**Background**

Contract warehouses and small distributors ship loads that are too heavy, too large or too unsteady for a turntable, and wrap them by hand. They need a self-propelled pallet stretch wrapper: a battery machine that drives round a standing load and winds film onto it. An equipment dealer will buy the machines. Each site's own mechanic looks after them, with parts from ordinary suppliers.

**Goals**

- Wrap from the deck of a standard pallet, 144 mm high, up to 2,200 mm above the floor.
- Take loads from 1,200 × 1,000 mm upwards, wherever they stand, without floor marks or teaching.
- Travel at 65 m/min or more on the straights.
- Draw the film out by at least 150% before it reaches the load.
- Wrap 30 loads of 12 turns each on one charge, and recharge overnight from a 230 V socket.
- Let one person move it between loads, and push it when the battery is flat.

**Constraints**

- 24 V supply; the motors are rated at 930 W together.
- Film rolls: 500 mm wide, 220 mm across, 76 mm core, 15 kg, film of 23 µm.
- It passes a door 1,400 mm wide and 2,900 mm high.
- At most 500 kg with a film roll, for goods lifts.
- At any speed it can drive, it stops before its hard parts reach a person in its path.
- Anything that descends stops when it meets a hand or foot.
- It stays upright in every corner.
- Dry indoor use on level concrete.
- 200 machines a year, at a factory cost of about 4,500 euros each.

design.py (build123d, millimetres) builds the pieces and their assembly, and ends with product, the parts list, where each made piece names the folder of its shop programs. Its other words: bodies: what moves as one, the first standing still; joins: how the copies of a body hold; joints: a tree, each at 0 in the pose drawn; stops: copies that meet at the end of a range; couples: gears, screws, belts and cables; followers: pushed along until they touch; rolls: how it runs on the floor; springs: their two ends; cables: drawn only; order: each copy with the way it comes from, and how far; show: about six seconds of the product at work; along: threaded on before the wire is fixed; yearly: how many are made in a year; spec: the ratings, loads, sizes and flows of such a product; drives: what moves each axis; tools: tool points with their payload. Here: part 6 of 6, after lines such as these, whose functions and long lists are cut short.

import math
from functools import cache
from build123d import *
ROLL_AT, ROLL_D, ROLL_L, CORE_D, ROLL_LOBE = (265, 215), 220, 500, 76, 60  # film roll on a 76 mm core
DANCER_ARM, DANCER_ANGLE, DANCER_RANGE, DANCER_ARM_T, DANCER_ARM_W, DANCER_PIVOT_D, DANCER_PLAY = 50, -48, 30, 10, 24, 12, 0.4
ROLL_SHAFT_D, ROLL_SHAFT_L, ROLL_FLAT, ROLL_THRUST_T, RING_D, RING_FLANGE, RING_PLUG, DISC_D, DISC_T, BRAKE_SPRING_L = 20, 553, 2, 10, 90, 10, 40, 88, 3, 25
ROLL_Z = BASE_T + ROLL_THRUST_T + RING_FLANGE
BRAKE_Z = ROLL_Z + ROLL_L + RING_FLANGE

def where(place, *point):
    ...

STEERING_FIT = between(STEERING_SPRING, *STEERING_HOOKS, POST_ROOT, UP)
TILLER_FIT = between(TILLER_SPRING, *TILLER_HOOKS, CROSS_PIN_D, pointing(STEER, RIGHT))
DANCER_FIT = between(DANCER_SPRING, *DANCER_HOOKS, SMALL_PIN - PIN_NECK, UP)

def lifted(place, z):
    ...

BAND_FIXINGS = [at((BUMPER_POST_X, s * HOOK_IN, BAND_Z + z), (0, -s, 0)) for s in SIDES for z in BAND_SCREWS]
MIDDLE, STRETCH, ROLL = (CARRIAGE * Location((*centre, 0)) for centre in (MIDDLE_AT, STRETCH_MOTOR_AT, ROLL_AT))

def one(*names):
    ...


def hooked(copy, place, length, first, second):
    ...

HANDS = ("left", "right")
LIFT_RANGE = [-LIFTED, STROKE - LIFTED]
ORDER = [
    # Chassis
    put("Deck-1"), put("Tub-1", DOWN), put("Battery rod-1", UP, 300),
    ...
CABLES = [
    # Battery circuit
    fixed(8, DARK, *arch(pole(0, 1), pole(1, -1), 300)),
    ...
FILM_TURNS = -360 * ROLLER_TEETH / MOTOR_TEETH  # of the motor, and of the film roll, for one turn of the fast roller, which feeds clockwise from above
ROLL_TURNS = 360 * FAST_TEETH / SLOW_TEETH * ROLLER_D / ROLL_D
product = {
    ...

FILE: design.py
    "springs": [hooked("Steering spring-1", *STEERING_FIT, "frame", "steering"), hooked("Tiller spring-1", *TILLER_FIT, "steering", "tiller"), hooked("Dancer spring-1", *DANCER_FIT, "carriage", "dancer"),
                {"copy": "Bumper band-1", "from": ["left post", where(BAND_FIXINGS[0], 0, 0, 0)], "to": ["right post", where(BAND_FIXINGS[2], 0, 0, 0)]},
                hooked("Brake spring-1", lifted(ROLL, BRAKE_Z + 2 * DISC_T), BRAKE_SPRING_L, "carriage", "carriage")],
    "cables": CABLES,
    "drives": [*[{"joint": f"{hand} wheel", "by": ["Transaxle-1", f"Half shaft-{k}"], "rated": 17, "peak": 40, "speed": 570, "brake": True} for k, hand in enumerate(HANDS, 1)],
               {"joint": "lift", "by": one("Lift gearmotor", "Reducer sleeve"), "rated": 1100, "peak": 2000, "speed": 83, "brake": True},
               {"joint": "stretch", "by": one("Stretch motor", "Stretch motor shaft"), "rated": 4.7, "peak": 11, "speed": 3600}],
    "tools": [{"on": "Base plate-1", "at": where(ROLL, 0, 0, ROLL_Z + ROLL_L / 2), "payload_kg": 15}],
    "order": ORDER,
    "show": [{"move": {"lift": LIFT_RANGE[0]}, "seconds": 1.2},
             {"move": {"roll": 500, "lift": -400, "stretch": 2 * FILM_TURNS, "dancer": 20, "film roll": 2 * ROLL_TURNS, "feeler wheel": -170}, "seconds": 1.6},
             {"move": {"roll": 800, "lift": 100, "steering": -45, "stretch": 4 * FILM_TURNS, "dancer": DANCER_RANGE, "film roll": 4 * ROLL_TURNS, "feeler wheel": -280}, "seconds": 1.6},
             {"move": {"roll": 1200, "lift": LIFT_RANGE[1], "steering": 0, "stretch": 6 * FILM_TURNS, "dancer": 10, "film roll": 6 * ROLL_TURNS, "feeler wheel": -420}, "seconds": 1.6}],
    "spec": {"grams": 415000, "volts": 24, "watts": 930},  # 400 kg and a film roll
}
